Subject: Robot waiters for public dining rooms, 300 a year

Dear design office,

We buy for the municipal care homes and public canteens of our region. Dining-room staff spend much of the day carrying drinks and light meals, and we want a humanoid waiter robot to take over the walking: a friendly wheeled figure with a head, a face and arms that hold one tray. Staff load it and choose a table at the robot. A seated guest sends it away with one touch.

The framework tender covers 300 robots a year at no more than €6,500 each, delivered. That price includes your tooling. We know you as builders of machines in small series, with no laminating shop and nobody to fill and sand seams by hand.

The tray carries 5 kg, or ten 200 ml paper cups 74 mm across, and must stand twice that load. Guests will lean on its front edge, so allow 200 N there. Its surface should be 0.8 to 1.05 m above the floor, and it must come off without tools for washing.

Aisles are 700 mm wide, and the robot must turn on the spot within a 1.1 m circle. It should be no taller than 1.7 m and weigh no more than 55 kg, so that two people can lift it. It drives at 0.7 m/s for an eight-hour day, on level indoor floors with 5 degree ramps and 5 mm edges. It finds its own way, without tracks in the floor, among legs, chairs and table tops.

An emergency stop to ISO 13850 must work without software and halt the robot within 0.5 m. A spilt drink must not disable it. Our caretakers must be able to change the battery with hand tools, without dismantling the figure.

Kind regards,
Regional Purchasing Office

**Design reasoning**

**What the dining room asks of the machine**

The hardest load is the guest, not the food. A lean of 200 N on the tray's front edge acts about 0.4 m ahead of the body's middle, on a machine that must pass a 700 mm aisle. The 5 kg payload adds only 49 N, closer in. The other hard cases are a 5 mm edge from rest, the two ends of a 5 degree ramp, and an emergency stop.

**Turning on the spot with a tray out in front**

One steered, driven front wheel with a fixed rear axle would be simple. With that axle 175 mm behind the body's centre, the tray's front corner would sweep a radius of about 620 mm, a 1.24 m circle. Two driven wheels on the body's own axis bring the radius down to 464 mm, a circle of 0.93 m. The wheels stand 400 mm apart and steer by their difference in speed.

Four castors carry the chassis, as far into the corners as the hem allows. If the drive wheels were fixed rigidly between them, they would hang at the foot of a ramp: with castor contacts 165 mm ahead and 175 mm behind, the gap is 165 × 175 / 340 × sin 5° = 7.4 mm. So each wheel sits on a sprung arm that moves 8 mm each way between rubber stops.

The arm's pivot is 120 mm ahead of the axle and 102 mm high, so forward thrust adds 102/120 = 0.85 of itself to the tyre's load. Braking takes the same share off. At rest, the spring gives 44 N, and the motor and arm bring the tyre to about 77 N.

**Torque at the wheels**

Each wheel is a bought hub motor with a 170 mm solid tyre, rated at 5 N m with a peak of 12 N m. It needs no gearbox, and its two bearings come inside it. At 0.7 m/s it turns at 79 rpm.

- Ramp, with 54 kg laden: 54 × 9.81 × sin 5° = 46 N, or 2.0 N m for each motor.
- 5 mm edge from rest, laden: about 130 N by estimate, or 65 × 0.085 = 5.5 N m for each motor. That is above the rating but under half the peak, and it lasts a moment. The tyres then carry 154 + 0.85 × 130 = 265 N, so they need a friction of 0.49.

**Arms that hold but do not move**

Moving arms would please guests, but a lean over one arm puts 200 N × 0.418 m = 84 N m on its elbow. Two joints with reducers and brakes for that load don't fit a €6,500 robot, and carrying a tray needs no arm motion. The arms are fixed.

Inside each arm runs a bent steel tube, 25 × 2.5 mm, welded to a square shoulder bar. A plate welded to the bar is bolted to a mast of two 25 × 25 × 2 mm tubes, so the tray's load bypasses the shells. With the lean and half the laden tray, the top of the arm tube sees 93 N m / 906 mm³ = 103 MPa. At the rear tray fixing the figure is 120 MPa, counting the welded boss there as an empty hole. The mast sees about 50 MPa at its bolt holes if both tubes share the load. Mild steel yields at 235 MPa.

**Weight where it helps**

The base plate is 7.94 mm steel and weighs about 9.5 kg. Aluminium would save some 6 kg, but the rear castors would then lift at a lean of about 150 N instead of 190 N. By a sum of up to 49 kg, the 55 kg limit has room for the steel as drawn, so it stays unless the weighing says otherwise. Four posts raise a steel deck above the battery; the deck carries the mast, motor driver, computer and router.

**A seamless figure without a laminating shop**

A long skirt hides the wheels and gives the widest base that looks natural. Laminated shells are ruled out by the shop. Formed sheet halves would need filled and sanded seams. Injection moulding suits the shapes badly, and if a tool for the 914 mm skirt cost €200,000, it would add €670 to each robot of the first year.

Rotational moulding in nylon makes hollow, closed forms in simple tools. Skirt, torso with arms, back shell and head are made this way with 4 mm walls, then opened on a router and painted. Only the small ear caps are injection moulded.

Damp nylon can grow by 0.8%, and the design must let it. The skirt is held at the hem only, on six forked brackets that let it slide outward 2 mm. Its top floats in the waist with 2.5 mm all round and can rise 7 mm. The ABS service cover and screen bezel float under flanged sleeves.

The metalwork is laser cut, bent, sawn, turned or milled, which needs no moulds or press tools at 300 a year.

**Seeing legs and table tops**

A lidar behind a slot in the skirt, 156 to 203 mm above the floor, sees legs and walls over about 220 degrees. It stands on the chassis, so the skirt's growth can't tilt it. It can't see a table top, so an infrared ranger at 795 mm looks forward and down beneath the tray.

**Stopping without software**

The latching stop button has two opening contacts. One feeds the coils of two supply relays and two brake relays, and the motor driver's enable input. Pressing it cuts the supply and shorts the motor windings, which brakes the wheels. The other contact tells the controller.

**Tray, touch and washing**

The tray measures 476 × 312 mm, and five cups in a row take 378 mm of its 470 mm inside width. Four knurled nuts hold it. A touch key hangs under each side, within a seated guest's reach. Staff use a 7 inch screen in the back, with the stop button below it.

**Cables and the battery's way out**

The motor leads rise through grommets in the deck. One trunk is tied up the mast to a junction board behind the screen, where it unplugs when the torso comes off. The key leads run along the arm tubes.

The battery is 25.9 V × 30 Ah = 777 Wh. With 42 cells of 5 Ah and 70 g, which weigh 2.9 kg, it keeps to 4.0 kg and a case of 160 × 240 × 95 mm. It leaves through a 190 × 436 mm opening in the skirt's back, after six cover screws and two clips. Blades behind the upper vents turn a spill back out, away from the motor driver.

**Order of building**

Castors, brackets and swing arms go on the base plate first, then lidar, posts, springs and the deck with its mast, then electronics. The skirt is lowered over the mast and screwed from below. The torso, already holding its steel frame, is bolted on through its open back. Head, keys, back shell, tray, screen, battery and service cover follow.

**Check against the brief**

- Aisle 700 mm: met, 550 mm wide at the hem.
- Turning circle 1.1 m: met, 0.93 m.
- Height 1.7 m: met, 1.51 m. Tray surface: met, 0.92 m.
- Mass 55 kg: to be weighed. The estimate is about 45 kg, but a sum by pieces may reach 49 kg, and the brakes and longer base then leave less than a tenth of the limit in hand.
- 5 kg and ten cups: met; the two rows take 112 + 74 = 186 mm of the tray's 306 mm inside depth. Twice the load: met on paper for the arms, which the lean loads harder; the 1.9 mm tray floor is to be tested.
- 200 N lean: strength met on paper for the tubes; the welds are to be tested. Stability is missed with a full tray, and with an empty one too if the robot weighs only 45 kg. Taking the robot at 49 kg, the rear castors carry about 133 N under a full tray and lift at 133 × 340 / 237.5 = 190 N. Without the 5 kg it is 190 + 49 × 83 / 237.5 = 207 N, but 4 kg less at the body's middle takes off 4 × 9.81 × 165 / 237.5 = 27 N. The hem, base plate and castors must reach further forward and back; how far, for this and the push below, has to be worked out with the wheels' travel and the harder wheel springs, which take load off the castors.
- 0.7 m/s: met; at 150 W and 5 N m each motor turns at 150 / 5 = 30 rad/s, and 0.7 / 0.085 = 8.2 rad/s is needed. Ramps: met for torque and wheel travel. 5 mm edges: to be tested.
- Eight hours: met on paper, to be tested. A 20 Ah pack would last 518 Wh / 60 W = 8.6 h when new, and fall short when aged. At 80% of its capacity, the 30 Ah pack still lasts 777 × 0.8 / 60 = 10.4 h. Over eight hours that leaves 777 × 0.8 / 8 − 60 = 17.7 W to hold the pair of wheel brakes open.
- Finding its way: to be tested. There is no bumper or separate drop sensor, so steps are also fenced off in its map when it is set up. A robot that loses its place can still fall downstairs, so drop sensors that see beyond its stopping distance must open the stop button's circuit. Their places in the skirt and their wiring have to be worked out.
- Stop within 0.5 m: estimated at 0.3 m on the level, to be tested; missed on a ramp, where the robot creeps on. It needs spring-applied wheel brakes with a hand release outside the skirt, and wheel springs that press harder, at the castors' expense: at the mass limit with a full tray, 0.5 m downhill takes 60 × (0.49 + 0.86) = 81 N, a friction of 81 / (154 − 0.85 × 81) = 0.95. Whether the brakes fit, with 18 mm between arm and wheel, is to be checked. ISO 13850: to be assessed.
- Table chosen at the robot, and one touch from the guest: met in hardware, by the screen and the keys, which hang 0.88 m above the floor; their software is to be tested.
- Tray off without tools, and battery change with hand tools: met.
- Spilt drink: to be tested.
- €6,500: not costed; moulds, bought units, labour and delivery have to be priced before release. Fixed arms, hub motors, rotational moulding and plain metalwork serve it.

Three weak spots remain. A backward push on the tray's rim of about 55 N, by estimate, lifts the front castors of the empty robot, and the present hem leaves no room for a longer wheelbase. At peak torque the motors could push with 2 × 12 / 0.085 = 282 N, which can crush a guest. So the driver's torque limit must be set to 6 N m for each motor, just above the 5.5 N m that the 5 mm edge needs. The controller must also stop the robot when the tray is blocked: when the wheels stall, or turn while the lidar sees no progress. That limit would still leave 2 × 6 / 0.085 = 141 N, and the robot takes 0.3 m to stop, so the force on a guest is to be measured. A washable contact strip on the tray's front, unplugged by hand, must also open the stop circuit; how its lead gets there has to be worked out. There is no parking brake, so an unpowered robot creeps on a ramp.

Not yet in the model that follows:

- Holding up its release: wheelbase, brakes and wheel springs, drop sensors, contact strip, torque limit and blocked-tray stop.

design.py (build123d, millimetres) builds the pieces and their assembly, and ends with product, the parts list, where each made piece names the folder of its shop programs. Its other words: bodies: what moves as one, the first standing still; joins: how the copies of a body hold; joints: a tree, each at 0 in the pose drawn; stops: copies that meet at the end of a range; rolls: how it runs on the floor; springs: their two ends; order: each copy with the way it comes from, and how far; show: about six seconds of the product at work; along: threaded on before the wire is fixed; carries: the load of its use; yearly: how many are made in a year; spec: the ratings, loads, sizes and flows of such a product; drives: what moves each axis; tools: tool points with their payload; harnesses: wires and cables with their ends, holds and runs, cut to length. Part 1 of 4:

FILE: design.py
"""Humanoid waiter robot. It faces -y, its left is +x, and the origin lies on the floor between the drive wheels."""

import functools
import math
from bisect import bisect
from itertools import accumulate

from build123d import *


SIDES = (1, -1)  # left, right
TOP, UNDER, BEHIND, FRONT = [0, 0, 1], [0, 0, -1], [0, 1, 0], [0, -1, 0]
HANDS = [(1, 1, "left"), (2, -1, "right")]  # number of the copy, side, name
UP = (Align.CENTER, Align.CENTER, Align.MIN)
DOWN = (Align.CENTER, Align.CENTER, Align.MAX)
CLEAR = {3: 3.4, 4: 4.5, 5: 5.5, 6: 6.6, 8: 9}  # ISO 273 clearance holes
PITCH = {3: 0.5, 4: 0.7, 5: 0.8, 6: 1, 8: 1.25}  # ISO 261 coarse threads
LEAD_IN = 0.3  # chamfer at the mouth of a reamed or tapped hole
PILOT = 2.3  # for 2.9 tapping screws
THIN, SHEET, THICK, STOUT, PLATE = 1.9, 3.04, 4.76, 6.35, 7.94  # stock thicknesses

# ---- Skin
WALL = 4
TRIM = 8  # a moulding is closed this far beyond each open end
RING_POINTS = 32
HEM_Z, HEM_R = 30, 8
WAIST_Z = 920
SPINE_Y = 15  # the plane of the mast, the shoulders and the upper arms
WAIST = (100, -86, 76)  # half width, front, back
WAIST_FULL = (2.5, 2.7)
COLLAR_H, COLLAR_GAP = 24, 2.5  # the skirt's end floats inside the waist
COLLAR_SLOT_W, COLLAR_SLOT_Z = 16, WAIST_Z - 2  # open round the waist spacers: damp nylon may grow 7 mm
COLLAR = tuple(v - math.copysign(WALL + COLLAR_GAP, v) for v in WAIST)
# z, half width, front, back, y of the widest line, fullness in front and behind
SKIRT_ROWS = [(15, 277, -245, 233, -35, 3.4, 3.2), (150, 259, -229, 212, -28, 3.4, 3.1), (275, 239, -212, 191, -21, 3.3, 3), (435, 207, -186, 163, -12, 3.2, 2.9),
              (595, 170, -155, 132, -3, 3, 2.8), (730, 136, -126, 106, 4, 2.8, 2.7), (830, 112, -101, 87, 10, 2.6, 2.7), (885, 100, -87, 76, 13, *WAIST_FULL),
              (WAIST_Z, *COLLAR, SPINE_Y, *WAIST_FULL), (970, *COLLAR, SPINE_Y, *WAIST_FULL)]
SLOT_FLOOR, SLOT_TOP, SLOT_BACK, SLOT_R, LIP_R = 156, 203, -72, 10, 14  # lidar slot
HEM_OPENING = (470, 440, 102)  # width, length, corner radius
HEM_OPENING_Y = -10
HEM_LUG_W, HEM_LUG_Y, HEM_LUG_GAP = 160, -205, 116  # lands for the front brackets; the lidar passes between them
HEM_STRIP, HEM_STRIP_Z, HEM_STRIP_END = (5, 9.5, 2), 24.5, -218  # width, height, radius; it guards the hem's front edge
RANGER_Z, RANGER_BEZEL_D, RANGER_BEZEL_T, RANGER_WINDOW_D = 795, 30, 3, 20
RANGER_TILT = 30  # down from the skirt's normal: it sees table tops, seats and the floor from 1 m ahead, and not its own tray
RANGER_BARREL, RANGER_L, RANGER_HOLE, RANGER_NUT, RANGER_NUT_H = 22, 32, 22.5, 27, 4
WEDGE_L, WEDGE_WALL = 10, 3.5  # one on each side of the wall
RANGER_GRIP = 2 * WEDGE_L + (WALL + 0.2) / math.cos(math.radians(RANGER_TILT))  # the inner wedge bears on the hollow side of the wall
HATCH = (190, 436, 20)  # service opening in the back of the skirt
HATCH_Z = 294
COVER = (238, 470, 30)
COVER_T, COVER_GAP = 2.5, 2.7
COVER_SEAL_W, COVER_SEAL_T, COVER_SEAL_GAP = 6, 4, 1  # foam round the opening, squeezed to COVER_GAP
COVER_SEAT = COVER_GAP + COVER_T + 0.35  # the sleeves' flanges bear on the formed sheet's high spots; COVER_T is its least thickness
COVER_SCREWS = [(s * 107, HATCH_Z + 184 * k) for k in (-1, 0, 1) for s in SIDES]
COVER_HOLE = 11  # 2 mm all round each sleeve: damp nylon carries the screws up to 1.7 outward
VENT = (60, 7)  # slots for sound and air
VENT_X = 48
LOWER_VENTS, UPPER_VENTS = ([z + 16 * k for k in range(4)] for z in (120, 440))
VENTS = [(s * VENT_X, z) for rows in (LOWER_VENTS, UPPER_VENTS) for s in SIDES for z in rows]
LOUVRE_W, LOUVRE_H, LOUVRE_Z, LOUVRE_BACK = 70, 73, 430, 139  # one bay behind each group of upper vents, which lie over the motor driver
LOUVRE_CHEEK, BLADE_T, BLADE_DROP = 2.5, 1.8, 1  # each blade starts this far below its slot, and rises inward at 45 degrees
BLADE_FOOT, LOUVRE_BOND = 1.5, 0.1  # height of a blade's glued edge; thickness of the cement
CHARGE_Z, CHARGE_HOLE = 270, 16.5
GASKET_D, GASKET_T, GASKET_SQUEEZE = 24, 2, 0.2  # under the charge socket's nut

# z, half width, front, back, fullness in front and behind
TORSO_ROWS = [(895, *WAIST, *WAIST_FULL), (938, *WAIST, *WAIST_FULL), (960, 106, -95, 81, 2.5, 2.8), (985, 119, -110, 90, 2.5, 3), (1010, 131, -124, 95, 2.5, 3.2),
              (1060, 139, -140, 98, 2.5, 3.3), (1110, 146, -127, 97, 2.3, 3.2), (1150, 156, -96, 88, 2.1, 2.9), (1175, 158, -66, 74, 2, 2.4), (1190, 140, -48, 65, 2, 2.1),
              (1200, 100, -38, 59, 2, 2), (1211, 60, -33, 55, 2, 2), (1230, 43, -31, 53, 2, 2), (1280, 41, -31, 52, 2, 2)]
NECK_TOP = 1254
SHOULDER_X = 130  # where the shoulder's blend leaves the chest
# (x, z) on the armpit's side, (x, z) outside, front, back
UPPER_ARM_ROWS = [((136, 1004), (204, 1125), -31, 61), ((136, 994), (206, 1065), -31, 61), ((136, 978), (206, 1008), -30, 60), ((136, 955), (205, 955), -30, 60)]
# (y, z) on the crook's side, (y, z) on the elbow's side, inner x, outer x
FOREARM_ROWS = [((-32, 932), (59, 905), 136, 205), ((-38, 921), (49, 864), 136, 205), ((-47, 916), (15, 846), 136, 205), ((-65, 914), (-50, 848), 136, 204),
                ((-120, 913), (-120, 851), 137, 203), ((-190, 912), (-190, 853), 138, 202), ((-245, 911), (-245, 857), 139, 201), ((-283, 910), (-280, 865), 142, 198)]
ARM_X = 170
FINGERTIP = (ARM_X, -316, 894)
SEAM_Y = 40  # the back shell comes off here
SEAM_LIP, SEAM_GAP, SEAM_DRAFT = 8, 1.2, 0.7  # its stepped lip enters the torso
SEAM_LIP_Z = WAIST_Z + COLLAR_H + 8  # the lip ends above the collar
BACK_Y = 80  # flat for the screen and the buttons
BACK_GRIP = WALL + 0.05  # pillars and nuts bear on the high spots of its free-formed inside
WAIST_SCREW_Z, WAIST_SCREW_X = 930, 12
BACK_SCREW_X, THROAT_SCREW_Z, SHELL_HOLE = 108, 1236, 8  # wide holes under large washers take up the mouldings' scatter

HEAD_Y, HEAD_Z, HEAD_R = 4, 1385, 128
HEAD_FLAT = 120  # from the centre down to the neck's seat
VISOR_W, VISOR_H = 196, 125
VISOR_BROW_R, VISOR_CHEEK_R, VISOR_R = 720, 185, 16
VISOR_DROP = 3  # below the head's centre
VISOR_T, VISOR_GAP, VISOR_LEDGE = 1.5, 0.5, 8
RECESS_R = HEAD_R - 0.7  # the visor's seat
EYE_X, EYE_D = 45, 22
EYE_FLANGE_D, EYE_FLANGE_T, EYE_H, EYE_PLAY = 26, 2, 3, 0.2
EAR_R, EAR_BAND_X, EAR_DOME_R, EAR_TIP_X = 52, 127, 46, 155
EAR_WALL, EAR_PEG_D, EAR_PEG_X, EAR_PEG_HOLE, EAR_CORE_D = 2.5, 8, HEAD_R - WALL - 1, 8.2, 5
# z, half width, front, back, slope to the front, slope to the side: three folds
SCARF_ROWS = [(1190, 56, -60, 58, 0.12, 0), (1200, 64, -68, 65, 0.14, 0), (1213, 62, -63, 64, 0.14, -0.04), (1224, 54, -52, 59, 0.12, -0.1), (1234, 58, -58, 63, 0.1, -0.12),
              (1245, 53, -50, 58, 0.06, -0.06), (1255, 57, -54, 61, 0.02, 0.02), (1264, 55, -51, 59, 0, 0), (1272, 50, -46, 54, 0, 0)]
KNOT_AT, KNOT_R = (-42, 46, 1250), 13
SCARF_POINT, SCARF_POINT_TOP = (0, -5, -5), 1222  # the lowest fold is drawn out to a point on the chest

# ---- Tray, keys and cups
TRAY = (476, 312, 16)
TRAY_Y, TRAY_Z, RIM_H = -248, 920, 32
RIM_T, RIM_SEAM, FLOOR_T, MAT_T = 3, 0.4, THIN, 2
BAND_T, BAND_H = 0.5, 24  # bright strip round the rim
BAND_GAP = 200  # it ends on each side of the waist
PALM_YS, PALM_SINK = (-150, -250), 11.6  # the key plates' countersunk screws
SPACER_D, HAND_HOLE = 12, 18  # spacers and lead tubes pass the hands with 3 mm all round
HAND_SEAL_BORE, HAND_SEAL_T, HAND_SEAL_Z, HAND_SEAL_X = 9.6, 8, 905, 196  # foam grommets close that gap
STUD_X, STUD_YS, STUD_L = 216, (-150, -278), 15  # the tray comes off with four knurled nuts
STUD_SLOT_W, STUD_SLIDE = 11, 8  # it floats 3 mm each way, and is drawn clear of the belly before it is lifted
KEY = (68, 76, 3)  # along the arm, high, corner radius
KEY_X, KEY_Y = 255, -200  # middle of the outer face
KEY_CASE_T, KEY_FACE_T, KEY_WALL, KEY_ROOF = 18, 2, 4, 9
KEY_LENS_D, KEY_PAD_D, KEY_PLAY = 38, 24, 0.2
KEY_SCREW_PITCH, KEY_BACK_SCREWS, LEAD_HOLE = 40, (58, 66), 12.2
LEAD_TUBE_L, LEAD_TUBE_WALL, LEAD_TUBE_IN = 42, 1.25, 2  # it is solvent-welded in the key's back, and stands so far inside
KEY_PLATE_X, KEY_PLATE_YS = 156, (-300, -134)
CUP_TOP_D, CUP_FOOT_D, CUP_H = 74, 52, 80
CUPS = [(76 * k, y) for y in (-220, -332) for k in range(-2, 3)]

# ---- Chassis
BASE_Z = 70
BASE_TOP = BASE_Z + PLATE
BASE_W, BASE_L, BASE_FRONT_R, BASE_REAR_R = 458, 424, 95, 100
BASE_FRONT, BASE_NOTCH_W = -201, 200  # the skirt's hem and its lugs pass round it
BASE_CHAMFER = 0.4  # round both faces: hands reach the edge from below, and the motor leads pass it
TRACK, WHEEL_D, WHEEL_W = 400, 170, 46
RIM_D, STATOR_D, STATOR_W = 134, 112, 28
AXLE_Z = WHEEL_D / 2
AXLE_D, AXLE_FLAT, AXLE_END_X = 16, 7, 132  # the flat lies 7 below the centre
# The chassis stands on four castors. Each drive wheel trails on a sprung arm, so that its own thrust presses it harder on the floor.
SWING_X, SWING_W, SWING_H = 146, 26, 20
PIVOT_Y, PIVOT_Z, PIVOT_D = -120, 102, 10
SWING_DEG = 4  # the wheel moves 8 mm each way, enough for the ends of a 5 degree ramp
CASTOR_X, CASTOR_YS = 150, (-181, 159)
CASTORS = [(s * CASTOR_X, y) for y in CASTOR_YS for s in SIDES]
TAIL_H, TAIL_END, TAIL_HOLE = 14, 85, 16
BUFFER_Y, BUFFER_D, BUFFER_T, BUFFER_BORE = 71, 24, 6, 12.2
SPRING_D, SPRING_WIRE, SPRING_COILS, SPRING_FREE = 20, 2, 7, 55  # 4 N/mm; with the motor's own weight it puts 77 N on the tyre
SPRING_POCKET_D, SPRING_POCKET = SPRING_D + 1, 4
SEAT_L, SEAT_SPIGOT_D, SEAT_SPIGOT_L = 38, 15, 7
STOP_POST_D, STOP_POST_L, STOP_POST_HEAD = 12, 54, 4
CAP_L, CAP_T, CAP_GROOVE, CAP_GROOVE_W, CAP_SCREWS = 44, 20, 6, 16.2, (13, 30)
BOSS_GAP = 0.5  # the arm ends this far above the axle's centre
BLOCK_W, BLOCK_CHEEK, BLOCK_H, BLOCK_FOOT_L, BLOCK_FOOT_T = 50, 22, 35, 48, 8
BLOCK_GAP = SWING_W + 2.4  # two bush flanges and 0.4 of play
BLOCK_SCREWS = [(s * 19, s * 17.5) for s in SIDES]
BLOCK_DOWELS, DOWEL_D, DOWEL_L, DOWEL_HOLE = [(-x, y) for x, y in BLOCK_SCREWS], 5, 16, 5.1  # they set the wheel's toe within 0.12 degrees
PIN_D, PIN_L, PIN_GROOVE_W = 9.96, BLOCK_W + 7, 1.1
HEM_NUTS = [(s * 245, y, 90 - 90 * s) for y in (-108, 108) for s in SIDES] + [(s * 62, -217, -90) for s in SIDES]  # x, y, way outward
BRACKET_W, BRACKET_SCREWS = 30, [(-42, s * 8) for s in SIDES]
BRACKET_RISE = BASE_Z - HEM_Z
BRACKET_FORK = 12.5  # the hem slides outward in it: damp nylon grows 2 mm on each side
BRACKET_LINE = [(-52, BRACKET_RISE - SHEET / 2), (-22, BRACKET_RISE - SHEET / 2), (-22, -SHEET / 2), (10, -SHEET / 2)]
LIDAR_Y, LIDAR_D, LIDAR_H = -175, 76, 41
LIDAR_SCREWS, LIDAR_THREAD, LIDAR_HOLE = 36, 7, 24
LIDAR_OPENING = LIDAR_D + 6  # it stands on the chassis, clear of the skirt
STANDOFF_L = 8  # under the lidar and the boards
STAND_SPAN, STAND_W, STAND_H, STAND_SCREWS = 100, 52, SLOT_FLOOR - STANDOFF_L - BASE_TOP - THIN, (134, 26)
FOOT_L, FOOT_HOLE = 24, 15  # feet of clips, straps and the lidar's stand
BATTERY, BATTERY_Y = (160, 240, 95), 55
BATTERY_LEAD = (-26, BATTERY_Y + BATTERY[1] / 2, 135)  # lead and fuse face the service opening
BATTERY_FUSE = (26, 10, 14)
STRAP_PAD_L, FOAM_T, BATTERY_PLAY = 70, 3, 2  # the pack slides in on the foam that lines the straps, this far from their steel
STRAP_W, STRAP_SPAN, STRAP_YS = 20, BATTERY[0] + 2 * BATTERY_PLAY, (-26, 96)
STRAP_H = BATTERY[2] + BATTERY_PLAY
STRAP_SCREWS = STRAP_SPAN + 2 * FOOT_HOLE
CLIP_W, CLIP_LINE = 28, [(THIN / 2, 24), (THIN / 2, THIN / 2), (FOOT_L, THIN / 2)]
CLIP_SLOT, CLIP_PAD_H, CLIP_PAD_Z, CLIP_SQUEEZE = 9.5, 18, 14, 0.8  # the clips slide 2 mm each way, and clamp the pack's ends through foam
CLIPS = [(s * 50, BATTERY_Y + e * (BATTERY[1] / 2 + FOAM_T - CLIP_SQUEEZE), 90 * e) for e in SIDES for s in SIDES]
POST_D, POST_L, POST_THREAD = 16, 112, 16
POST_X, POST_YS = 96, (-50, 140)
POSTS = [(s * POST_X, y) for y in POST_YS for s in SIDES]

# ---- Deck, mast and yoke
DECK_Z = BASE_TOP + POST_L
DECK_TOP = DECK_Z + THICK
SPRING_Z = PIVOT_Z + SWING_H / 2 - SPRING_POCKET
SPRING_L = DECK_Z - SEAT_L - SPRING_Z
DECK_W, DECK_FRONT, DECK_BACK = 410, -62, 172
GROMMETS = [(119, -40), *((s * 119, 138) for s in SIDES)]  # lidar, motors
TUBE, TUBE_WALL, TUBE_INNER_R, TUBE_PLAY = 25, 2, 1, 0.5
MAST_X = 50
MAST_FOOT, MAST_BOLTS = (190, 110, 10), (160, 80)
MAST_Z = DECK_TOP + THICK
UPRIGHT_L = 913
MAST_TOP = MAST_Z + UPRIGHT_L
MAST_BACK = SPINE_Y + TUBE / 2
RUNG_L, RUNG_Z = 2 * MAST_X - TUBE, 560
VENT_D = 6.5  # lets the air out of welded tubes
RING, RING_Y, RING_Z = (156, 108, 40), -5, 894
RING_TAB_W, RING_TAB_H, RING_GROMMET = 42, 45, (-16, SPINE_Y)
WAIST_SPACER_L = 10  # from the ring's tabs through the collar's slots to the shells
WAIST_GRIP = WALL + 0.15  # the spacers' corners bear on the hollow side of the wall
RING_INSET = WAIST_GRIP + WAIST_SPACER_L + THICK / 2
RING_FRONT, RING_BACK = WAIST[1] + RING_INSET, WAIST[2] - RING_INSET
RING_LINE = [(RING_FRONT, RING_TAB_H), (RING_FRONT, THICK / 2), (RING_BACK, THICK / 2), (RING_BACK, RING_TAB_H)]
YOKE_BOLT_Z, YOKE_BOLTS = 1070, (2 * MAST_X, 50)
HEAD_PLATE, YOKE_PLATE, YOKE_PLATE_Z = (116, 70, 5), (132, 102, 6), 1080
BAR_L, BAR_WALL, BAR_Z = 2 * (ARM_X - 3), 3, MAST_TOP + TUBE / 2
CORE_D, CORE_WALL, CORE_R, CORE_Z, CORE_END = 25, 2.5, 50, 885, -270
CORE_TOP = MAST_TOP + TUBE + 6  # the cores pass the bar's coped ends, and are welded all round
PALM_BOSS_D, PALM_BOSS_HOLE, PALM_BOSS_L, PALM_BOSS_TOP, PALM_BOSS_THREAD = 10, 10.1, 31, 901, 15
KEY_PLATE_Z = TRAY_Z - THICK
SPACER_L = KEY_PLATE_Z - PALM_BOSS_TOP
KEY_Z = KEY_PLATE_Z - KEY[1] / 2
FLANGE_D, FLANGE_Z = 88, HEAD_Z - HEAD_FLAT - THICK
SPIGOT_D, SPIGOT_L, SPIGOT_COLLAR, SPIGOT_TENON_D, SPIGOT_TENON_L = 13.7, 60, 8, 8, 4  # the head plugs into the neck post
NECK_POST_D, NECK_POST_WALL, NECK_POST_Z = 20, 3, MAST_TOP + TUBE
NECK_POST_L = FLANGE_Z - SPIGOT_COLLAR - NECK_POST_Z
SPIGOT_SCREWS = (26, 50)  # below the post's top
PILLAR_D, PILLAR_THREAD = 14, 14  # the shells are screwed to the yoke
THROAT_GRIP = WALL + 0.7  # the pillar's rim bears on the hollow side of the wall
NECK_SCREWS, NECK_LEAD_Y, NECK_LEAD_D = 36, 32, 10  # about the head's axis
BROW_W, BROW_Y = 56, -88  # head bracket
BROW_RISE = HEAD_FLAT - WALL - VISOR_DROP
BROW_LINE = [(BROW_Y, BROW_RISE + 18), (BROW_Y, BROW_RISE - 24), (-33, SHEET / 2), (26, SHEET / 2)]
HEAD_BRACKET_WAY = [[0, 0, 33], [0, -45, 0], [0, 0, 32], [0, -120, 0]]  # out through the visor's opening

# ---- Electrics
PANEL, PANEL_Z, PANEL_BOLTS = (284, 256, 10), 394, (2 * MAST_X, 236)
PANEL_BACK = MAST_BACK + SHEET
# bridges for cable ties: x, z, and 90 if the cable runs upright
PANEL_TIES = {"can": (116, 372, 90), "can low": (116, 300, 90), "audio": (122, 420, 90), "charge": (-120, 322, 90),
              "left speaker": (22, 496, 90), "right speaker": (-22, 496, 90), "left lan": (118, 396, 0), "right lan": (-118, 396, 0)}
SPEAKERS = [(s * 104, 480) for s in SIDES]
BOARD_T, BOARD_HOLE, BOARD_R = 1.6, 3.2, 3
# width, height, hole pattern, sockets
POWER_BOARD = (200, 110, (140, 100), {"battery": (54, -40), "drive": (-54, -40), "charge": (90, 8), "computer": (-90, 4), "router": (90, 34), "link": (0, 49),
                                      "left brake": (-87, -47), "right brake": (87, -47), "enable": (68, -22)})
CONTROL_BOARD = (142, 80, (132, 70), {"link": (0, -34), "can": (-32, -34), "usb": (-52, -14), "audio": (-56, 10), "left": (-32, 34), "right": (32, 34), "trunk": (0, 34),
                                      "ranger": (60, 14)})
TORSO_BOARD = (72, 74, (62, 64), {"trunk": (14, -22), "stop": (-12, -22), "button": (-20, -6), "screen": (8, 0), "left": (-24, 16), "right": (24, 16), "eyes": (0, 28)})
EYE_BOARD = (120, 34, (44, 22), {"lead": (54, 0)})
KEY_BOARD = (48, 54, None, {"lead": (0, 0)})
POWER_Z, CONTROL_Z, TORSO_BOARD_Z = 338, 461, 1072
KEY_LEDS, KEY_LED_R, KEY_WINDOW_D = 12, (KEY_LENS_D + KEY_PAD_D) / 4, 2.1  # each LED sits in a hole of the key board, and shines into the ring
DRIVER, DRIVER_Y, DRIVER_SCREWS = (130, 94, 31), 122, (142, 60)
DRIVER_PORTS = {"supply": (20, -10), "can": (45, -32), "enable": (-45, -32),
                "left phases": (48, 4), "left sensors": (48, 32), "right phases": (-48, 4), "right sensors": (-48, 32)}
COMPUTER, COMPUTER_AT = (44, 140, 115), (172, 35)
COMPUTER_PORTS = {"lidar": -55, "lan": -32, "supply": 15, "usb": 36, "audio": 57}
ROUTER, ROUTER_AT = (30, 100, 80), (-172, 35)
ROUTER_PORTS = {"lan": -32, "supply": 30}
PORT_SINK = 1.5  # a socket's mouth lies this far inside its case
UNIT_EAR, UNIT_FOOT_T = 7, 3  # from a case's end to its screw; thickness of its foot
SCREEN_Z, SCREEN_BODY, SCREEN_FLANGE = 1082, (164, 100, 12), (176, 110, 2)
SCREEN_SOCKET_X = -66
SCREEN_OPENING, SCREEN_WINDOW = (168, 104, 5), (155, 88, 4)
BEZEL, BEZEL_T, BEZEL_SCREWS = (198, 136, 8), 6, (182, 120)
BEZEL_HOLE = 11  # 1 mm all round each sleeve: damp nylon carries the screws up to 0.9 outward
SCREEN_FOAM_T, SCREEN_SQUEEZE = 2, 0.6
BEZEL_REBATE = SCREEN_FLANGE[2] + SCREEN_FOAM_T - SCREEN_SQUEEZE
STOP_AT, STOP_HOLE = (0, 987), 22.5
BUTTON_AT, BUTTON_HOLE = (54, 995), 19.5

# ---- Standard parts
SCREW_HEADS = {"ISO4762": {4: (7, 4), 5: (8.5, 5), 6: (10, 6), 8: (13, 8)}, "ISO7380": {4: (7.6, 2.2), 5: (9.5, 2.75)}, "ISO7045": {3: (5.6, 2.4)},
               "ISO10642": {5: (11.2, 3.1)}, "TAPPING": {2.9: (5.5, 2.4)}}  # across, high
# Screws in the tapped holes of chassis, mast and yoke are set with medium thread locker.
SCREWS = {"Castor screw": ("ISO4762", 6, 10), "Bracket screw": ("ISO4762", 5, 10), "Block screw": ("ISO4762", 6, 16), "Cap screw": ("ISO4762", 6, 40),
          "Seat screw": ("ISO4762", 5, 50), "Stop post screw": ("ISO4762", 6, 65), "Spigot screw": ("ISO4762", 5, 14), "Shell screw": ("ISO7380", 5, 16),
          "Foot screw": ("ISO4762", 5, 8), "Post screw": ("ISO4762", 6, 20), "Deck screw": ("ISO4762", 6, 16),
          "Mast bolt": ("ISO4762", 8, 20), "Unit screw": ("ISO4762", 4, 8), "Panel bolt": ("ISO4762", 5, 40), "Speaker screw": ("ISO7045", 3, 5),
          "Board screw": ("ISO7045", 3, 6), "Hem screw": ("ISO7380", 5, 20), "Lidar screw": ("ISO7045", 3, 6), "Cover screw": ("ISO7380", 4, 20),
          "Yoke bolt": ("ISO4762", 6, 40), "Waist screw": ("ISO7380", 5, 12), "Bezel screw": ("ISO7380", 4, 20),
          "Neck screw": ("ISO4762", 5, 14), "Key back screw": ("TAPPING", 2.9, 13), "Key top screw": ("TAPPING", 2.9, 13), "Palm screw": ("ISO10642", 5, 30)}
LOCK_NUTS = {5: (8, 4.7, 6.2), 8: (13, 6.8, 9.2)}  # ISO 7040: across flats, hexagon, high
KNURLED_NUT = (20, 5, 10, 6.5)  # DIN 466 M5: head and collar, across and high
SHELL_WASHER, TRAY_WASHER = (15, 2, 5.3), (20, 1.2, 5.3)  # across, thick, hole
WAVE_WASHER, WAVE_GAP = (20, 0.5, 10.5), 0.7  # DIN 137 M10, 2 high when free; drawn flat
RIVNUT_HOLE, RIVNUT_HT = {4: 6, 5: 7}, 1  # hole by thread; head thickness
RIVET_NUTS = {4: (5.9, 9, 13.5, 4.5, 4.7), 5: (6.9, 10, 15.5, 5.5, 5.6)}  # body, head, length before setting, thread at the far end, bore of the neck
# A sleeve is screwed hard to a rivet nut's head, and leaves the piece under its flange free to slide: screw, shoulder across and long, flange across
HEM_SLEEVE = (5, 10, SHEET + WAVE_GAP - RIVNUT_HT, 20)
COVER_SLEEVE = (4, 7, COVER_SEAT - RIVNUT_HT, 18)
BEZEL_SLEEVE = (4, 9, BEZEL_T - RIVNUT_HT, 15)
SLEEVE_T = 1.5  # flange thickness
CASTOR_D = 50  # wheel diameter
CASTOR_W = 20  # tread width
CASTOR_H = 70  # total height, floor to plate top
CASTOR_PL = 60  # plate length
CASTOR_PW = 60  # plate width
CASTOR_PT = 2  # plate thickness
CASTOR_HX = 48  # bolt holes apart, along the plate's length
CASTOR_HY = 48  # bolt holes apart, along its width
CASTOR_HOLE = 6.2  # bolt hole
CASTOR_OFF = 16  # axle behind the swivel axis
CASTOR_HUB = 25  # hub length, between the fork's legs
CASTOR_AXLE = 6  # axle bolt
CASTOR_T = 2  # fork sheet thickness
CASTOR_RACE = 40  # diameter of the swivel bearing
CASTOR_RH = 8  # height of the swivel bearing
BUSH_BORE = 10  # shaft diameter
BUSH_OD = 12  # housing bore
BUSH_L = 10  # length in all, flange included
BUSH_FLANGE = 18  # flange diameter
BUSH_T = 1  # flange thickness
BUSH_CH = 0.8  # length of the lead-in outside
CIRCLIP_T = 1  # ring thickness
CIRCLIP_LUG = 3.3  # height of the lugs, across the ring
CIRCLIP_B = 1.8  # ring's width opposite the gap
CIRCLIP_HOLE = 1.5  # plier holes
CIRCLIP_WIDE = 3.0  # width of a lug, along the ring
CIRCLIP_GROOVE = 9.6  # groove diameter
CIRCLIP_GAP = 2.4  # gap between the lugs, fitted
GROMMET_HOLE = 25  # hole in the panel
GROMMET_T = THICK  # panel thickness
GROMMET_BORE = 19  # bore, for the cable
GROMMET_OD = 31  # flange diameter
GROMMET_F = 2  # flange thickness
GROMMET_LIP = 0.8  # catches under the panel
STANDOFF = (3, STANDOFF_L, 6, 5.5, 6)  # thread, length, stud, width across flats, depth of the female thread
WAIST_SPACER = (5, WAIST_SPACER_L, 8, 8, 8.5)
SPEAKER_W = 66  # frame's width, both ways
SPEAKER_DEEP = 33  # depth behind the flange
SPEAKER_CUT = 61  # cut-out
SPEAKER_PITCH = 53  # between the screw holes, both ways
SPEAKER_HOLE = 3.6  # screw hole
SPEAKER_TRAY = 19  # basket depth
SPEAKER_MAG = 45  # magnet diameter
SPEAKER_MAG_T = 8  # magnet thickness
SPEAKER_MAG_ID = 22  # magnet's hole
SPEAKER_PLATE = 3  # thickness of each steel plate at the magnet
STOP_D = 22  # threaded body in the hole
STOP_COLLAR = 29.5  # collar diameter
STOP_COLLAR_H = 11  # collar height
STOP_HEAD = 40  # mushroom head diameter
STOP_HEAD_H = 19  # head height
STOP_RISE = 39  # head's top above the panel
STOP_TRAVEL = 5  # travel to the latch
STOP_PANEL = 2  # panel thickness that it is drawn for
STOP_MAX_PANEL = 5  # thickest panel
STOP_NUT = 29  # fixing ring diameter
STOP_NUT_H = 6  # fixing ring height
STOP_DEEP = 47  # depth behind the panel's front
STOP_BLOCK_W = 10  # width of one contact block
STOP_BLOCK_L = 38  # length of the contact blocks
STOP_BLOCKS = 2  # contact blocks side by side
STOP_SCREW = 5.5  # head of a terminal screw, turned from behind
BUTTON_BARREL = 19  # barrel thread, major diameter
BUTTON_HEAD = 22  # head diameter
BUTTON_HEAD_H = 2  # head height
BUTTON_BUTTON = 14.5  # button diameter
BUTTON_RAISE = 0.3  # how far the button stands above the head
BUTTON_TRAVEL = 2.5  # button travel
BUTTON_THREAD_L = 16  # threaded length behind the panel's front
BUTTON_DEPTH = 30  # depth behind the panel's front, without the tabs
BUTTON_TABS = [[-4.75, 0], [0, 0], [4.75, 0], [0, -4.75], [0, 4.75]]  # tabs' places, x and y
BUTTON_TAB_L = 7  # tab length
BUTTON_NUT = 22  # nut across flats
BUTTON_PANEL = 2  # panel thickness for which the nut is drawn
BUTTON_RING = [16.9]  # diameter of the light ring, on lit sizes
SOCKET_RING = 3  # pins on the circle
SOCKET_PC = 7.6  # pins' circle
SOCKET_PIND = 2  # pin diameter
SOCKET_THREAD = 16  # thread, pitch 1 mm
SOCKET_FRONT = 11.5  # from the panel's back to the front end
SOCKET_FLANGE = 19  # flange diameter
SOCKET_FT = 2.5  # flange thickness
SOCKET_REAR = 16  # diameter behind the flange
SOCKET_BACK = 7.5  # from the panel's back to the insert's end
SOCKET_CUP = 4.5  # length of the solder cups
SOCKET_L = 23.5  # length overall
SOCKET_INSIDE = 13.2  # bore for the plug
SOCKET_NUT = 18  # nut across flats
SOCKET_NUTT = 2  # nut thickness
SOCKET_PANEL = 2  # panel thickness for which the nut is drawn


# ---------------------------------------------------------------- Lofting


def turns():
    return [(math.cos(t), math.sin(t)) for t in (2 * math.pi * k / RING_POINTS for k in range(RING_POINTS))]


def oval_ring(centre, u, v, n):
    """Points of an oval with the half axes u and v. n: 2 an ellipse, 3 full."""
    return [centre + (u * s + v * c) * (abs(c) ** n + abs(s) ** n) ** (-1 / n) for c, s in turns()]


def level_ring(z, half, front, back, mid, n_front, n_back):
    """Points of a level section whose front and back differ."""
    ring = []
    for c, s in turns():
        n, deep = (n_back, back - mid) if c > 0 else (n_front, mid - front)
        r = (abs(c) ** n + abs(s) ** n) ** (-1 / n)
        ring.append(Vector(-half * r * s, mid + deep * r * c, z))
    return ring


def faired(rows, count):
    """Many rows, on smooth curves that pass through the given ones and never overshoot them."""
    steps = [math.dist(a, b) ** 0.7 for a, b in zip(rows, rows[1:])]
    rates = [[(v - u) / h for u, v in zip(a, b)] for a, b, h in zip(rows, rows[1:], steps)]
    inner = [[math.copysign(min(abs(p * h + q * g) / (g + h), 2.5 * abs(p), 2.5 * abs(q)), p) if p * q > 0 else 0 for p, q in zip(a, b)]
             for a, b, g, h in zip(rates, rates[1:], steps, steps[1:])]
    slopes, out = [rates[0], *inner, rates[-1]], []
    for i in range(count):
        s, k = i * sum(steps) / (count - 1), 0
        while k < len(steps) - 1 and s > steps[k]:
            s, k = s - steps[k], k + 1
        t, h = s / steps[k], steps[k]
        out.append([(1 + 2 * t) * (1 - t) ** 2 * a + t * (1 - t) ** 2 * h * p + t * t * (3 - 2 * t) * b + t * t * (t - 1) * h * q
                    for a, b, p, q in zip(rows[k], rows[k + 1], slopes[k], slopes[k + 1])])
    return out


def inset(rings, wall):
    """The same rings, one wall further in along the skin's normal."""
    if not wall:
        return rings
    return [[p - (ring[(i + 1) % len(ring)] - ring[i - 1]).cross(after[i] - before[i]).normalized() * wall for i, p in enumerate(ring)]
            for before, ring, after in zip(rings[:1] + rings, rings, rings[1:] + rings[-1:])]


def flattened(ring):
    middle = sum(ring, Vector()) / len(ring)
    normal = sum(((a - middle).cross(b - middle) for a, b in zip(ring, ring[1:] + ring[:1])), Vector()).normalized()
    return [p - normal * (p - middle).dot(normal) for p in ring]


def closed_spline(ring):
    return Edge.make_spline(ring, periodic=True, parameters=list(range(len(ring) + 1)))


def lofted(rings, step, bent=False):
    """A solid through sections at even steps along the rings. bent: the sections turn by more than a right angle."""
    run = [0, *accumulate(sum((q - p).length for p, q in zip(a, b)) / len(a) for a, b in zip(rings, rings[1:]))]
    count = round(run[-1] / step)
    spots = [(bisect(run, s) - 1, s) for s in (run[-1] * k / count for k in range(1, count))]
    between = [[p + (q - p) * ((s - run[i]) / (run[i + 1] - run[i])) for p, q in zip(rings[i], rings[i + 1])] for i, s in spots]
    outlines = [closed_spline(r) for r in (flattened(rings[0]), *between, flattened(rings[-1]))]
    if not bent:
        return Solid.make_loft([Wire([e]) for e in outlines])
    grid = [[curve.Value(k / 3).Coord() for k in range(3 * RING_POINTS + 1)] for curve in (e.geom_adaptor() for e in outlines)]
    side = Face.make_surface_from_array_of_points(grid, tol=0.08, min_deg=3, max_deg=3)
    return Solid(Shell([side, *(Face(Wire([e])) for e in side.edges() if e.is_closed)])).fix()


def skin_of(body):
    return body.faces().filter_by(GeomType.BSPLINE).sort_by(SortBy.AREA)[-1]


def facing_back(y, x=0, z=0):
    """A plane that looks to the robot's back, with its own y upward."""
    return Plane((x, y, z), x_dir=(-1, 0, 0), z_dir=(0, 1, 0))


def facing_front(y, x=0, z=0):
    return Plane((x, y, z), x_dir=(1, 0, 0), z_dir=(0, -1, 0))


def facing_out(side, x, y, z):
    """A plane that looks to the left or right, with its own y upward."""
    return Plane((side * x, y, z), x_dir=(0, side, 0), z_dir=(side, 0, 0))


def corners(width, height, x=0, y=0):
    return [(x + a * width / 2, y + b * height / 2) for b in (-1, 1) for a in (-1, 1)]


# ---------------------------------------------------------------- Skirt


@functools.cache
def skirt_loft(wall=0):
    return lofted(inset([level_ring(*r) for r in faired(SKIRT_ROWS, 160)], wall), 24)


@functools.cache
def on_skirt(x, z, way=1):
    """The plane that touches the skirt's back there, or with way -1 its front."""
    point, normal = max(skin_of(skirt_loft()).find_intersection_points(Axis((x, 0, z), (0, 1, 0))), key=lambda hit: way * hit[0].Y)
    return Plane(point, x_dir=Vector(0, 0, 1).cross(normal), z_dir=normal)


def ranger_seat():
    """On the skirt's front, looking along the ranger's axis."""
    return Plane(on_skirt(0, RANGER_Z, -1).location * Rotation(RANGER_TILT, 0, 0))


@functools.cache
def skirt_form(wall=0):
    """The skirt as it leaves the mould, or with a wall the room inside it."""
    body = skirt_loft(wall)
    with BuildPart() as form:
        add(body)
        split(bisect_by=Plane.XY.offset(HEM_Z + wall))
        split(bisect_by=Plane.XY.offset(WAIST_Z + COLLAR_H + 2 * TRIM - wall), keep=Keep.BOTTOM)
        with BuildSketch(Plane.YZ):  # lidar slot
            with Locations((SLOT_BACK + wall, (SLOT_FLOOR + SLOT_TOP) / 2)):
                RectangleRounded(400, SLOT_TOP - SLOT_FLOOR + 2 * wall, SLOT_R + wall, align=(Align.MAX, Align.CENTER))
        extrude(amount=400, both=True, mode=Mode.SUBTRACT)
        fillet(skin_of(form).edges().filter_by_position(Axis.Z, SLOT_FLOOR - LIP_R, SLOT_TOP + LIP_R), LIP_R - wall)
        fillet(form.faces().sort_by(Axis.Z)[0].edges(), HEM_R - wall)
    return form.part


def hem_opening():
    with BuildSketch() as opening:
        with Locations((0, HEM_OPENING_Y)):
            RectangleRounded(*HEM_OPENING)
        with Locations((0, HEM_LUG_Y)):
            Trapezoid(HEM_LUG_W + 40, 30, 55, align=(Align.CENTER, Align.MAX), mode=Mode.SUBTRACT)
        with Locations(Location((0, LIDAR_Y), 90)):
            Circle(HEM_LUG_GAP / 2)
        fillet(opening.vertices().filter_by(lambda v: v.Y < 0 and abs(v.X) < 0.7 * HEM_LUG_W), 10)
    return opening.sketch


def collar_slots():
    """Middle in y, and width."""
    return [(COLLAR[1], COLLAR_SLOT_W), (COLLAR[2], COLLAR_SLOT_W + 2 * WAIST_SCREW_X)]


def make_skirt():
    outside, room, opening = skirt_form(), skirt_form(WALL), hem_opening()
    seats, ranger = [on_skirt(*spot) for spot in COVER_SCREWS], ranger_seat()
    with BuildPart() as skirt:
        add(outside)
        split(bisect_by=Plane.XY.offset(WAIST_Z + COLLAR_H), keep=Keep.BOTTOM)
        add(room, mode=Mode.SUBTRACT)
        with BuildSketch(Plane.XY.offset(HEM_Z)):
            add(opening)
        extrude(amount=2 * WALL, both=True, mode=Mode.SUBTRACT)
        with BuildSketch(facing_back(0, z=HATCH_Z)):
            RectangleRounded(*HATCH)
        extrude(amount=300, mode=Mode.SUBTRACT)
        with Locations(*[(x, y, HEM_Z) for x, y, _ in HEM_NUTS]):
            Cylinder(RIVNUT_HOLE[5] / 2, 3 * WALL, mode=Mode.SUBTRACT)
        with Locations((0, LIDAR_Y, SLOT_FLOOR)):
            Cylinder(LIDAR_OPENING / 2, 4 * WALL, mode=Mode.SUBTRACT)
        with Locations(ranger):
            Cylinder(RANGER_HOLE / 2, 8 * WALL, mode=Mode.SUBTRACT)
        with Locations(*seats):
            Cylinder(RIVNUT_HOLE[4] / 2, 3 * WALL, mode=Mode.SUBTRACT)
        for y, width in collar_slots():
            with Locations((0, y, COLLAR_SLOT_Z)):
                Box(width, 6 * WALL, 2 * COLLAR_H, align=UP, mode=Mode.SUBTRACT)
    return skirt.part


def make_hem_strip():
    """Its hollow back lies on the hem's rounded edge."""
    width, height, radius = HEM_STRIP
    sole = skirt_form().faces().sort_by(Axis.Z)[0].split(facing_front(HEM_STRIP_END))
    points = Wire(sole.edges().filter_by(GeomType.LINE, reverse=True)).positions([k / 24 for k in range(25)])
    path = Edge.make_spline(sorted(points, key=lambda p: -p.X))
    with BuildPart() as strip:
        with BuildSketch(Plane(path @ 0, x_dir=Vector(TOP).cross(path % 0), z_dir=path % 0)) as section:
            with Locations((HEM_R, HEM_STRIP_Z - HEM_Z)):
                Rectangle(width, height, align=(Align.MAX, Align.MIN))
            fillet(section.vertices().group_by(Axis.Y)[0], radius)
            with Locations((0, HEM_R)):
                Circle(HEM_R, mode=Mode.SUBTRACT)
        sweep(path=path)
    return strip.part


def make_ranger_wedge():
    with BuildPart() as wedge:
        Cylinder(RANGER_BEZEL_D / 2, 2 * WEDGE_L, align=UP)
        Hole(RANGER_BEZEL_D / 2 - WEDGE_WALL)
        split(bisect_by=Plane(Location((0, 0, WEDGE_L), (RANGER_TILT, 0, 0))), keep=Keep.BOTTOM)
    return wedge.part


def make_service_cover():
    outside, inside = skirt_loft(-COVER_GAP - COVER_T), skirt_loft(-COVER_GAP)
    *seats, socket = [on_skirt(*spot).offset(COVER_GAP) for spot in (*COVER_SCREWS, (0, CHARGE_Z))]
    with BuildPart() as cover:
        with BuildSketch(facing_back(0)):
            with Locations((0, HATCH_Z)):
                RectangleRounded(*COVER)
            with Locations(*VENTS):
                SlotOverall(*VENT, mode=Mode.SUBTRACT)
        extrude(amount=300)
        add(outside, mode=Mode.INTERSECT)
        add(inside, mode=Mode.SUBTRACT)
        with Locations(*seats):
            Cylinder(COVER_HOLE / 2, 4 * COVER_T, mode=Mode.SUBTRACT)
        with Locations(socket):
            Cylinder(CHARGE_HOLE / 2, 4 * COVER_T, mode=Mode.SUBTRACT)
    return cover.part


def make_cover_seal():
    (width, height, radius), outside, skin = HATCH, skirt_loft(-COVER_SEAL_T), skirt_loft()
    with BuildPart() as seal:
        with BuildSketch(facing_back(0, z=HATCH_Z)):
            for grow, mode in ((COVER_SEAL_GAP + COVER_SEAL_W, Mode.ADD), (COVER_SEAL_GAP, Mode.SUBTRACT)):
                RectangleRounded(width + 2 * grow, height + 2 * grow, radius + grow, mode=mode)
        extrude(amount=300)
        add(outside, mode=Mode.INTERSECT)
        add(skin, mode=Mode.SUBTRACT)
    return seal.part


def make_vent_louvre():
    """Air and sound pass between its blades; what is spilt into a slot runs out of it again."""
    inside, pitch = skirt_loft(LOUVRE_BOND - COVER_GAP), LOUVRE_W - LOUVRE_CHEEK
    sills = [z - VENT[1] / 2 - BLADE_DROP for z in UPPER_VENTS]
    roots = [[(x, on_skirt(x, z).origin.Y + COVER_GAP) for x in (VENT_X - pitch / 2, VENT_X, VENT_X + pitch / 2)] for z in sills]
    with BuildPart() as louvre:
        for z, outer in zip(sills, roots):
            inner = [(x, y - BLADE_T * math.sqrt(2)) for x, y in outer]
            with BuildSketch(Plane((0, BLADE_FOOT, z - BLADE_FOOT))):
                with BuildLine():
                    ThreePointArc(*outer)
                    ThreePointArc(*inner)
                    for end in (0, -1):
                        Line(outer[end], inner[end])
                make_face()
            extrude(amount=LOUVRE_H, dir=(0, -1, 1))
        with Locations((VENT_X, LOUVRE_BACK + LOUVRE_H / 2, LOUVRE_Z)):
            with GridLocations(pitch, 0, 2, 1):
                Box(LOUVRE_CHEEK, LOUVRE_H, LOUVRE_H, align=UP)
            Box(LOUVRE_W, LOUVRE_H, LOUVRE_H, align=UP, mode=Mode.INTERSECT)
        chamfer(louvre.faces().sort_by(Axis.Y)[0].edges().filter_by(GeomType.LINE, reverse=True).sort_by(Axis.Z)[1::2], 0.8)  # the blades' upper edges
        add(inside, mode=Mode.INTERSECT)
        mirror(about=Plane.YZ)
        with Locations((0, LOUVRE_BACK + BLADE_T / 2, LOUVRE_Z)):
            Box(2 * VENT_X - LOUVRE_W, BLADE_T, LOUVRE_H, align=UP)
    return louvre.part


# ---------------------------------------------------------------- Torso and arms


@functools.cache
def torso_loft(wall=0):
    return lofted(inset([level_ring(*r[:4], SPINE_Y, *r[4:]) for r in faired(TORSO_ROWS, 120)], wall), 13)


def limb_rings():
    """Sections of the left arm, from the armpit round the elbow to the fingertips."""
    rows = [((xi + xo) / 2, (front + back) / 2, (zi + zo) / 2, (xo - xi) / 2, 0, (zo - zi) / 2, 0, (back - front) / 2, 0, 2.1)
            for (xi, zi), (xo, zo), front, back in UPPER_ARM_ROWS]
    rows += [((inner + outer) / 2, (yi + yo) / 2, (zi + zo) / 2, (outer - inner) / 2, 0, 0, 0, (yo - yi) / 2, (zo - zi) / 2, 2.2)
             for (yi, zi), (yo, zo), inner, outer in FOREARM_ROWS]
    palm = rows[-1]
    rows += [(*(a + (b - a) * (1 - f * f) ** 0.62 for a, b in zip(palm, FINGERTIP)), *(f * v for v in palm[3:9]), 2 + 0.2 * f) for f in (0.8, 0.55, 0.3, 0.15)]
    return [oval_ring(Vector(r[:3]), Vector(r[3:6]), Vector(r[6:9]), r[9]) for r in faired(rows, 140)]


@functools.cache
def arm_rings():
    """The limb, after a shoulder that leaves the chest and meets the upper arm without a crease."""
    limb, chest = limb_rings(), skin_of(torso_loft())
    rim = torso_loft().split(Plane.YZ.offset(SHOULDER_X)).faces().filter_by(Plane.YZ)[0].outer_wire()
    box = rim.bounding_box()
    middle, size = box.center(), box.size
    bearings = [(math.atan2((p.Z - middle.Z) / size.Z, (p.Y - SPINE_Y) / size.Y), p) for p in rim.positions([k / 600 for k in range(600)])]
    blends = []
    for (c, s), end, beyond in zip(turns(), *limb[:2]):
        root = max(bearings, key=lambda b: math.cos(b[0] - math.atan2(s, c)))[1]
        normal = chest.normal_at(root)
        leave = (Vector(1, 0, 0) - normal * normal.X).normalized() + normal * 0.1
        handle = 0.38 * (end - root).length + 2
        start = root - normal * 0.5 - leave
        blends.append(Edge.make_bezier(start, start + leave * handle, end + (end - beyond).normalized() * handle, end).geom_adaptor())
    return [[Vector(b.Value(k / 30)) for b in blends] for k in range(30)] + limb


def arm_loft(wall=0):
    rings = inset(arm_rings(), wall)
    buried = min(p.X for p in rings[0]) - 1
    return lofted([[p + (q - p) * ((buried - p.X) / (q.X - p.X)) for p, q in zip(*rings[:2])], *rings], 5, bent=True)


@functools.cache
def bust_form(wall=0):
    """Torso and arms in one, or with a wall the room inside them."""
    trunk, arm = torso_loft(wall), arm_loft(wall)
    with BuildPart() as form:
        add(trunk)
        add(arm)
        add(arm.mirror(Plane.YZ))
        split(bisect_by=facing_back(BACK_Y - wall), keep=Keep.BOTTOM)
    return form.part

def waist_seats():
    return [facing_front(WAIST[1], z=WAIST_SCREW_Z), *(facing_back(WAIST[2], s * WAIST_SCREW_X, WAIST_SCREW_Z) for s in SIDES)]


@functools.cache
def shell_seats():
    """The screw in the throat, under the scarf, and the two in the back."""
    throat = min(point.Y for point, _ in skin_of(torso_loft()).find_intersection_points(Axis((0, 0, THROAT_SCREW_Z), (0, 1, 0))))
    return [facing_front(round(throat, 1), z=THROAT_SCREW_Z), *(facing_back(BACK_Y, s * BACK_SCREW_X, BAR_Z) for s in SIDES)]


def bust_outside(trim=0):
    form = bust_form()
    with BuildPart() as bust:
        add(form)
        split(bisect_by=Plane.XY.offset(NECK_TOP + trim), keep=Keep.BOTTOM)
        with Locations((0, 0, WAIST_Z - trim)):  # the waist ends between the elbows
            Box(2 * WAIST[0] + 20, 300, 100, align=DOWN, mode=Mode.SUBTRACT)
    return bust.part


def make_torso():
    outside, room, throat = bust_outside(), bust_form(WALL), shell_seats()[0]
    with BuildPart() as torso:
        add(outside)
        add(room, mode=Mode.SUBTRACT)
        split(bisect_by=facing_back(SEAM_Y), keep=Keep.BOTTOM)
        with Locations(*[(s * ARM_X, y, PALM_BOSS_TOP) for s in SIDES for y in PALM_YS]):
            Cylinder(HAND_HOLE / 2, SPACER_L, align=UP, mode=Mode.SUBTRACT)
        with Locations(*[facing_out(s, ARM_X, KEY_Y, KEY_Z) for s in SIDES]):  # for the keys' lead tubes
            Cylinder(HAND_HOLE / 2, 50, align=UP, mode=Mode.SUBTRACT)
        for seat, size in ((waist_seats()[0], CLEAR[5]), (throat, SHELL_HOLE)):
            with Locations(seat):
                Cylinder(size / 2, 4 * WALL, mode=Mode.SUBTRACT)
    return torso.part


@functools.cache
def seam_points():
    """The left edge of the torso's open back, from the waist round the elbow up to the neck."""
    half = bust_form(WALL).split(facing_back(SEAM_Y)).faces().filter_by(Plane.XZ).sort_by(Axis.Y)[0].split(Plane.YZ)
    edge = Wire(half.edges().filter_by(GeomType.LINE, reverse=True))
    points = edge.positions([k / 160 for k in range(161)])
    return points if points[0].Z < points[-1].Z else points[::-1]


def seam_loft(*sections):
    """A solid through outlines of the torso's open back. Each section: its y, and how far inside the edge it lies."""
    edge, outlines = seam_points(), []
    inward = [(b - a).cross(Vector(0, 1, 0)).normalized() for a, b in zip(edge[:1] + edge, edge[1:] + edge[-1:])]
    for y, gap in sections:
        left = Edge.make_spline([p + way * gap + Vector(0, y - SEAM_Y, 0) for p, way in zip(edge, inward)], parameters=list(range(len(edge))))
        right = left.mirror(Plane.YZ)
        outlines.append(Wire([left, Edge.make_line(left @ 1, right @ 1), right, Edge.make_line(right @ 0, left @ 0)]))
    return Solid.make_loft(outlines, ruled=True)


def back_form(trim=0):
    """The back shell's outside with its lip."""
    outside, longer = bust_outside(trim), 1 + 1.5 * trim / SEAM_LIP
    lip = seam_loft((SEAM_Y - SEAM_LIP * longer, SEAM_GAP + SEAM_DRAFT * longer), (SEAM_Y, SEAM_GAP))
    with BuildPart() as form:
        add(outside)
        split(bisect_by=facing_back(SEAM_Y))
        add(lip)
        split(bisect_by=Plane.XY.offset(NECK_TOP + trim), keep=Keep.BOTTOM)
        with Locations((0, 0, WAIST_Z - trim)):
            Box(2 * WAIST[0] + 20, 300, 100, align=DOWN, mode=Mode.SUBTRACT)
    return form.part


def lip_relief():
    """The left flank of the cut that ends the lip above the collar, in x and y."""
    x = min(seam_points(), key=lambda p: math.dist((p.X, p.Z), (WAIST[0], WAIST_SCREW_Z))).X
    return [(round(x + across, 1), SEAM_Y + along) for across, along in ((6.5, -12), (-3, 5))]


def make_back_shell():
    outside = back_form()
    round_the_step = [(SEAM_Y + WALL * along, SEAM_GAP + WALL * across) for along, across in ((0.3, 1), (0.85, 0.55), (1.4, -0.3))]
    inside_lip = seam_loft((SEAM_Y - 2 * SEAM_LIP, SEAM_GAP + WALL + SEAM_DRAFT), *round_the_step)
    behind_lip = facing_back(round_the_step[-1][0], z=SCREEN_Z) * Box(600, 600, 100, align=UP)
    room, relief, seats = bust_form(WALL) & (inside_lip + behind_lip), lip_relief(), shell_seats()[1:]
    with BuildPart() as back:
        add(outside)
        add(room, mode=Mode.SUBTRACT)
        with BuildSketch(Plane.XY.offset(SEAM_LIP_Z)):
            Polygon(*relief, *((-x, y) for x, y in relief[::-1]), align=None)
        extrude(amount=WAIST_Z - SEAM_LIP_Z - 1, mode=Mode.SUBTRACT)
        with BuildSketch(facing_front(BACK_Y)):
            with Locations((0, SCREEN_Z)):
                RectangleRounded(*SCREEN_OPENING)
                with GridLocations(*BEZEL_SCREWS, 2, 2):
                    Circle(RIVNUT_HOLE[4] / 2)
            with Locations(STOP_AT):
                Circle(STOP_HOLE / 2)
            with Locations(BUTTON_AT):
                Circle(BUTTON_HOLE / 2)
        extrude(amount=2 * WALL, both=True, mode=Mode.SUBTRACT)
        with Locations(*waist_seats()[1:]):
            Cylinder(CLEAR[5] / 2, 4 * WALL, mode=Mode.SUBTRACT)
        with Locations(*seats):
            Cylinder(SHELL_HOLE / 2, 3 * WALL, mode=Mode.SUBTRACT)
    return back.part


def make_bezel():
    with BuildPart() as bezel:
        with BuildSketch():
            RectangleRounded(*BEZEL)
            RectangleRounded(*SCREEN_WINDOW, mode=Mode.SUBTRACT)
            with GridLocations(*BEZEL_SCREWS, 2, 2):
                Circle(BEZEL_HOLE / 2, mode=Mode.SUBTRACT)
        extrude(amount=BEZEL_T)
        with BuildSketch():  # rebate for the screen's glass and its gasket
            RectangleRounded(SCREEN_FLANGE[0] + 0.4, SCREEN_FLANGE[1] + 0.4, SCREEN_WINDOW[2])
        extrude(amount=BEZEL_REBATE, mode=Mode.SUBTRACT)
    return bezel.part


def make_screen_gasket():
    with BuildPart() as gasket:
        with BuildSketch():
            RectangleRounded(*SCREEN_FLANGE[:2], SCREEN_WINDOW[2])
            RectangleRounded(SCREEN_WINDOW[0] + 4, SCREEN_WINDOW[1] + 4, SCREEN_WINDOW[2], mode=Mode.SUBTRACT)
        extrude(amount=SCREEN_FOAM_T)
    return gasket.part


def make_scarf():
    def drawn_out(p, half):
        return Vector(SCARF_POINT) * (p.Y < 0) * max(0, 1 - 1.4 * abs(p.X) / half) * max(0, (SCARF_POINT_TOP - p.Z) / (SCARF_POINT_TOP - SCARF_ROWS[0][0]))

    rings = [[p + drawn_out(p, half) + Vector(0, 0, (p.Y - SPINE_Y) * forward + p.X * sideways) for p in level_ring(z, half, front, back, HEAD_Y, 2, 2)]
             for z, half, front, back, forward, sideways in faired(SCARF_ROWS, 60)]
    folds, neck, throat = lofted(rings, 4), torso_loft(), shell_seats()[0]
    with BuildPart() as scarf:
        add(folds)
        add(neck, mode=Mode.SUBTRACT)
        with Locations(KNOT_AT):
            Sphere(KNOT_R)
        with Locations(throat):  # it lies over the screw
            Cylinder(SHELL_WASHER[0] / 2 + 0.5, 11, mode=Mode.SUBTRACT)
        with Locations((0, HEAD_Y, FLANGE_Z - 1)):
            Cylinder(FLANGE_D / 2 + 1, 30, align=UP, mode=Mode.SUBTRACT)
        with Locations((0, HEAD_Y, HEAD_Z)):
            Sphere(HEAD_R + 0.5, mode=Mode.SUBTRACT)
    return scarf.part


# ---------------------------------------------------------------- Head, about its centre


def visor_outline(grow=0):
    """Seen from the front."""
    half, high = VISOR_W / 2, VISOR_H / 2
    with BuildSketch() as outline:
        with Locations((0, -VISOR_DROP)):
            Circle(HEAD_R)
            for s in SIDES:
                for radius, centre, seam in ((VISOR_BROW_R, (0, s * (high - VISOR_BROW_R)), 0), (VISOR_CHEEK_R, (s * (half - VISOR_CHEEK_R), 0), 90)):
                    with Locations(Location(centre, seam)):
                        Circle(radius + grow, mode=Mode.INTERSECT)
        fillet(outline.vertices(), VISOR_R + grow)
    return outline.sketch


def eye_seat(side):
    """On the visor's inner face, looking outward."""
    way = Vector(side * EYE_X, -math.sqrt(HEAD_R**2 - EYE_X**2 - VISOR_DROP**2), -VISOR_DROP).normalized()
    return Plane(way * math.sqrt(RECESS_R**2 - (EYE_FLANGE_D / 2) ** 2), z_dir=way)


def head_form():
    recess = visor_outline(VISOR_GAP)
    with BuildPart() as form:
        Sphere(HEAD_R, rotation=(0, 0, 90))
        with BuildSketch(Plane.XZ):
            add(recess)
        extrude(amount=2 * HEAD_R, mode=Mode.SUBTRACT)
        Sphere(RECESS_R, rotation=(0, 0, 90))
        split(bisect_by=Plane.XY.offset(-HEAD_FLAT))
    return form.part


def head_room():
    """The wall follows the visor's recess with a slope."""
    rim = visor_outline(VISOR_GAP).wire().positions([k / 96 for k in range(96)])

    def around(radius, along):
        tilts = [(p.normalized(), math.asin(p.length / RECESS_R) + along / RECESS_R) for p in rim]
        return [Vector(u.X * math.sin(a), -math.cos(a), u.Y * math.sin(a)) * radius for u, a in tilts]

    low, high = around(RECESS_R - WALL - 0.5, -4), around(HEAD_R - WALL + 0.5, 4)
    rings = [[Vector(p.X / 2, -HEAD_R / 4, p.Z / 2) for p in low], low, high, [Vector(p.X, -2 * HEAD_R, p.Z) for p in high]]
    behind_recess = Solid.make_loft([Wire([closed_spline(r)]) for r in rings], ruled=True)
    with BuildPart() as room:
        Sphere(HEAD_R - WALL, rotation=(0, 0, 90))
        add(behind_recess, mode=Mode.SUBTRACT)
        Sphere(RECESS_R - WALL, rotation=(0, 0, 90))
        split(bisect_by=Plane.XY.offset(WALL - HEAD_FLAT))
    return room.part


def make_head():
    outside, room, window = head_form(), head_room(), visor_outline(-VISOR_LEDGE)
    with BuildPart() as head:
        add(outside)
        add(room, mode=Mode.SUBTRACT)
        with BuildSketch(Plane.XZ):
            add(window)
        extrude(amount=2 * HEAD_R, mode=Mode.SUBTRACT)
        Cylinder(EAR_PEG_HOLE / 2, 3 * HEAD_R, rotation=(0, 90, 0), mode=Mode.SUBTRACT)  # for the ear caps' pegs
        with BuildSketch(Plane.XY.offset(-HEAD_FLAT)):
            with GridLocations(NECK_SCREWS, NECK_SCREWS, 2, 2):
                Circle(CLEAR[5] / 2)
            with Locations((0, NECK_LEAD_Y)):
                Circle(NECK_LEAD_D / 2)
        extrude(amount=2 * WALL, both=True, mode=Mode.SUBTRACT)
    return head.part


def make_visor():
    outline = visor_outline()
    with BuildPart() as visor:
        Sphere(RECESS_R + VISOR_T, rotation=(0, 0, 90))
        with BuildSketch(Plane.XZ):
            add(outline)
        extrude(amount=2 * HEAD_R, mode=Mode.INTERSECT)
        Sphere(RECESS_R, rotation=(0, 0, 90), mode=Mode.SUBTRACT)
        with Locations(*[eye_seat(s) for s in SIDES]):
            Cylinder(EYE_D / 2, 6 * VISOR_T, mode=Mode.SUBTRACT)
    return visor.part


def make_eye_lens():
    with BuildPart() as lens:
        Cylinder(EYE_FLANGE_D / 2, EYE_FLANGE_T, align=DOWN)
        Cylinder((EYE_D - EYE_PLAY) / 2, EYE_H, align=UP)
        chamfer(lens.edges().sort_by(Axis.Z)[-1], 0.5)
    return lens.part
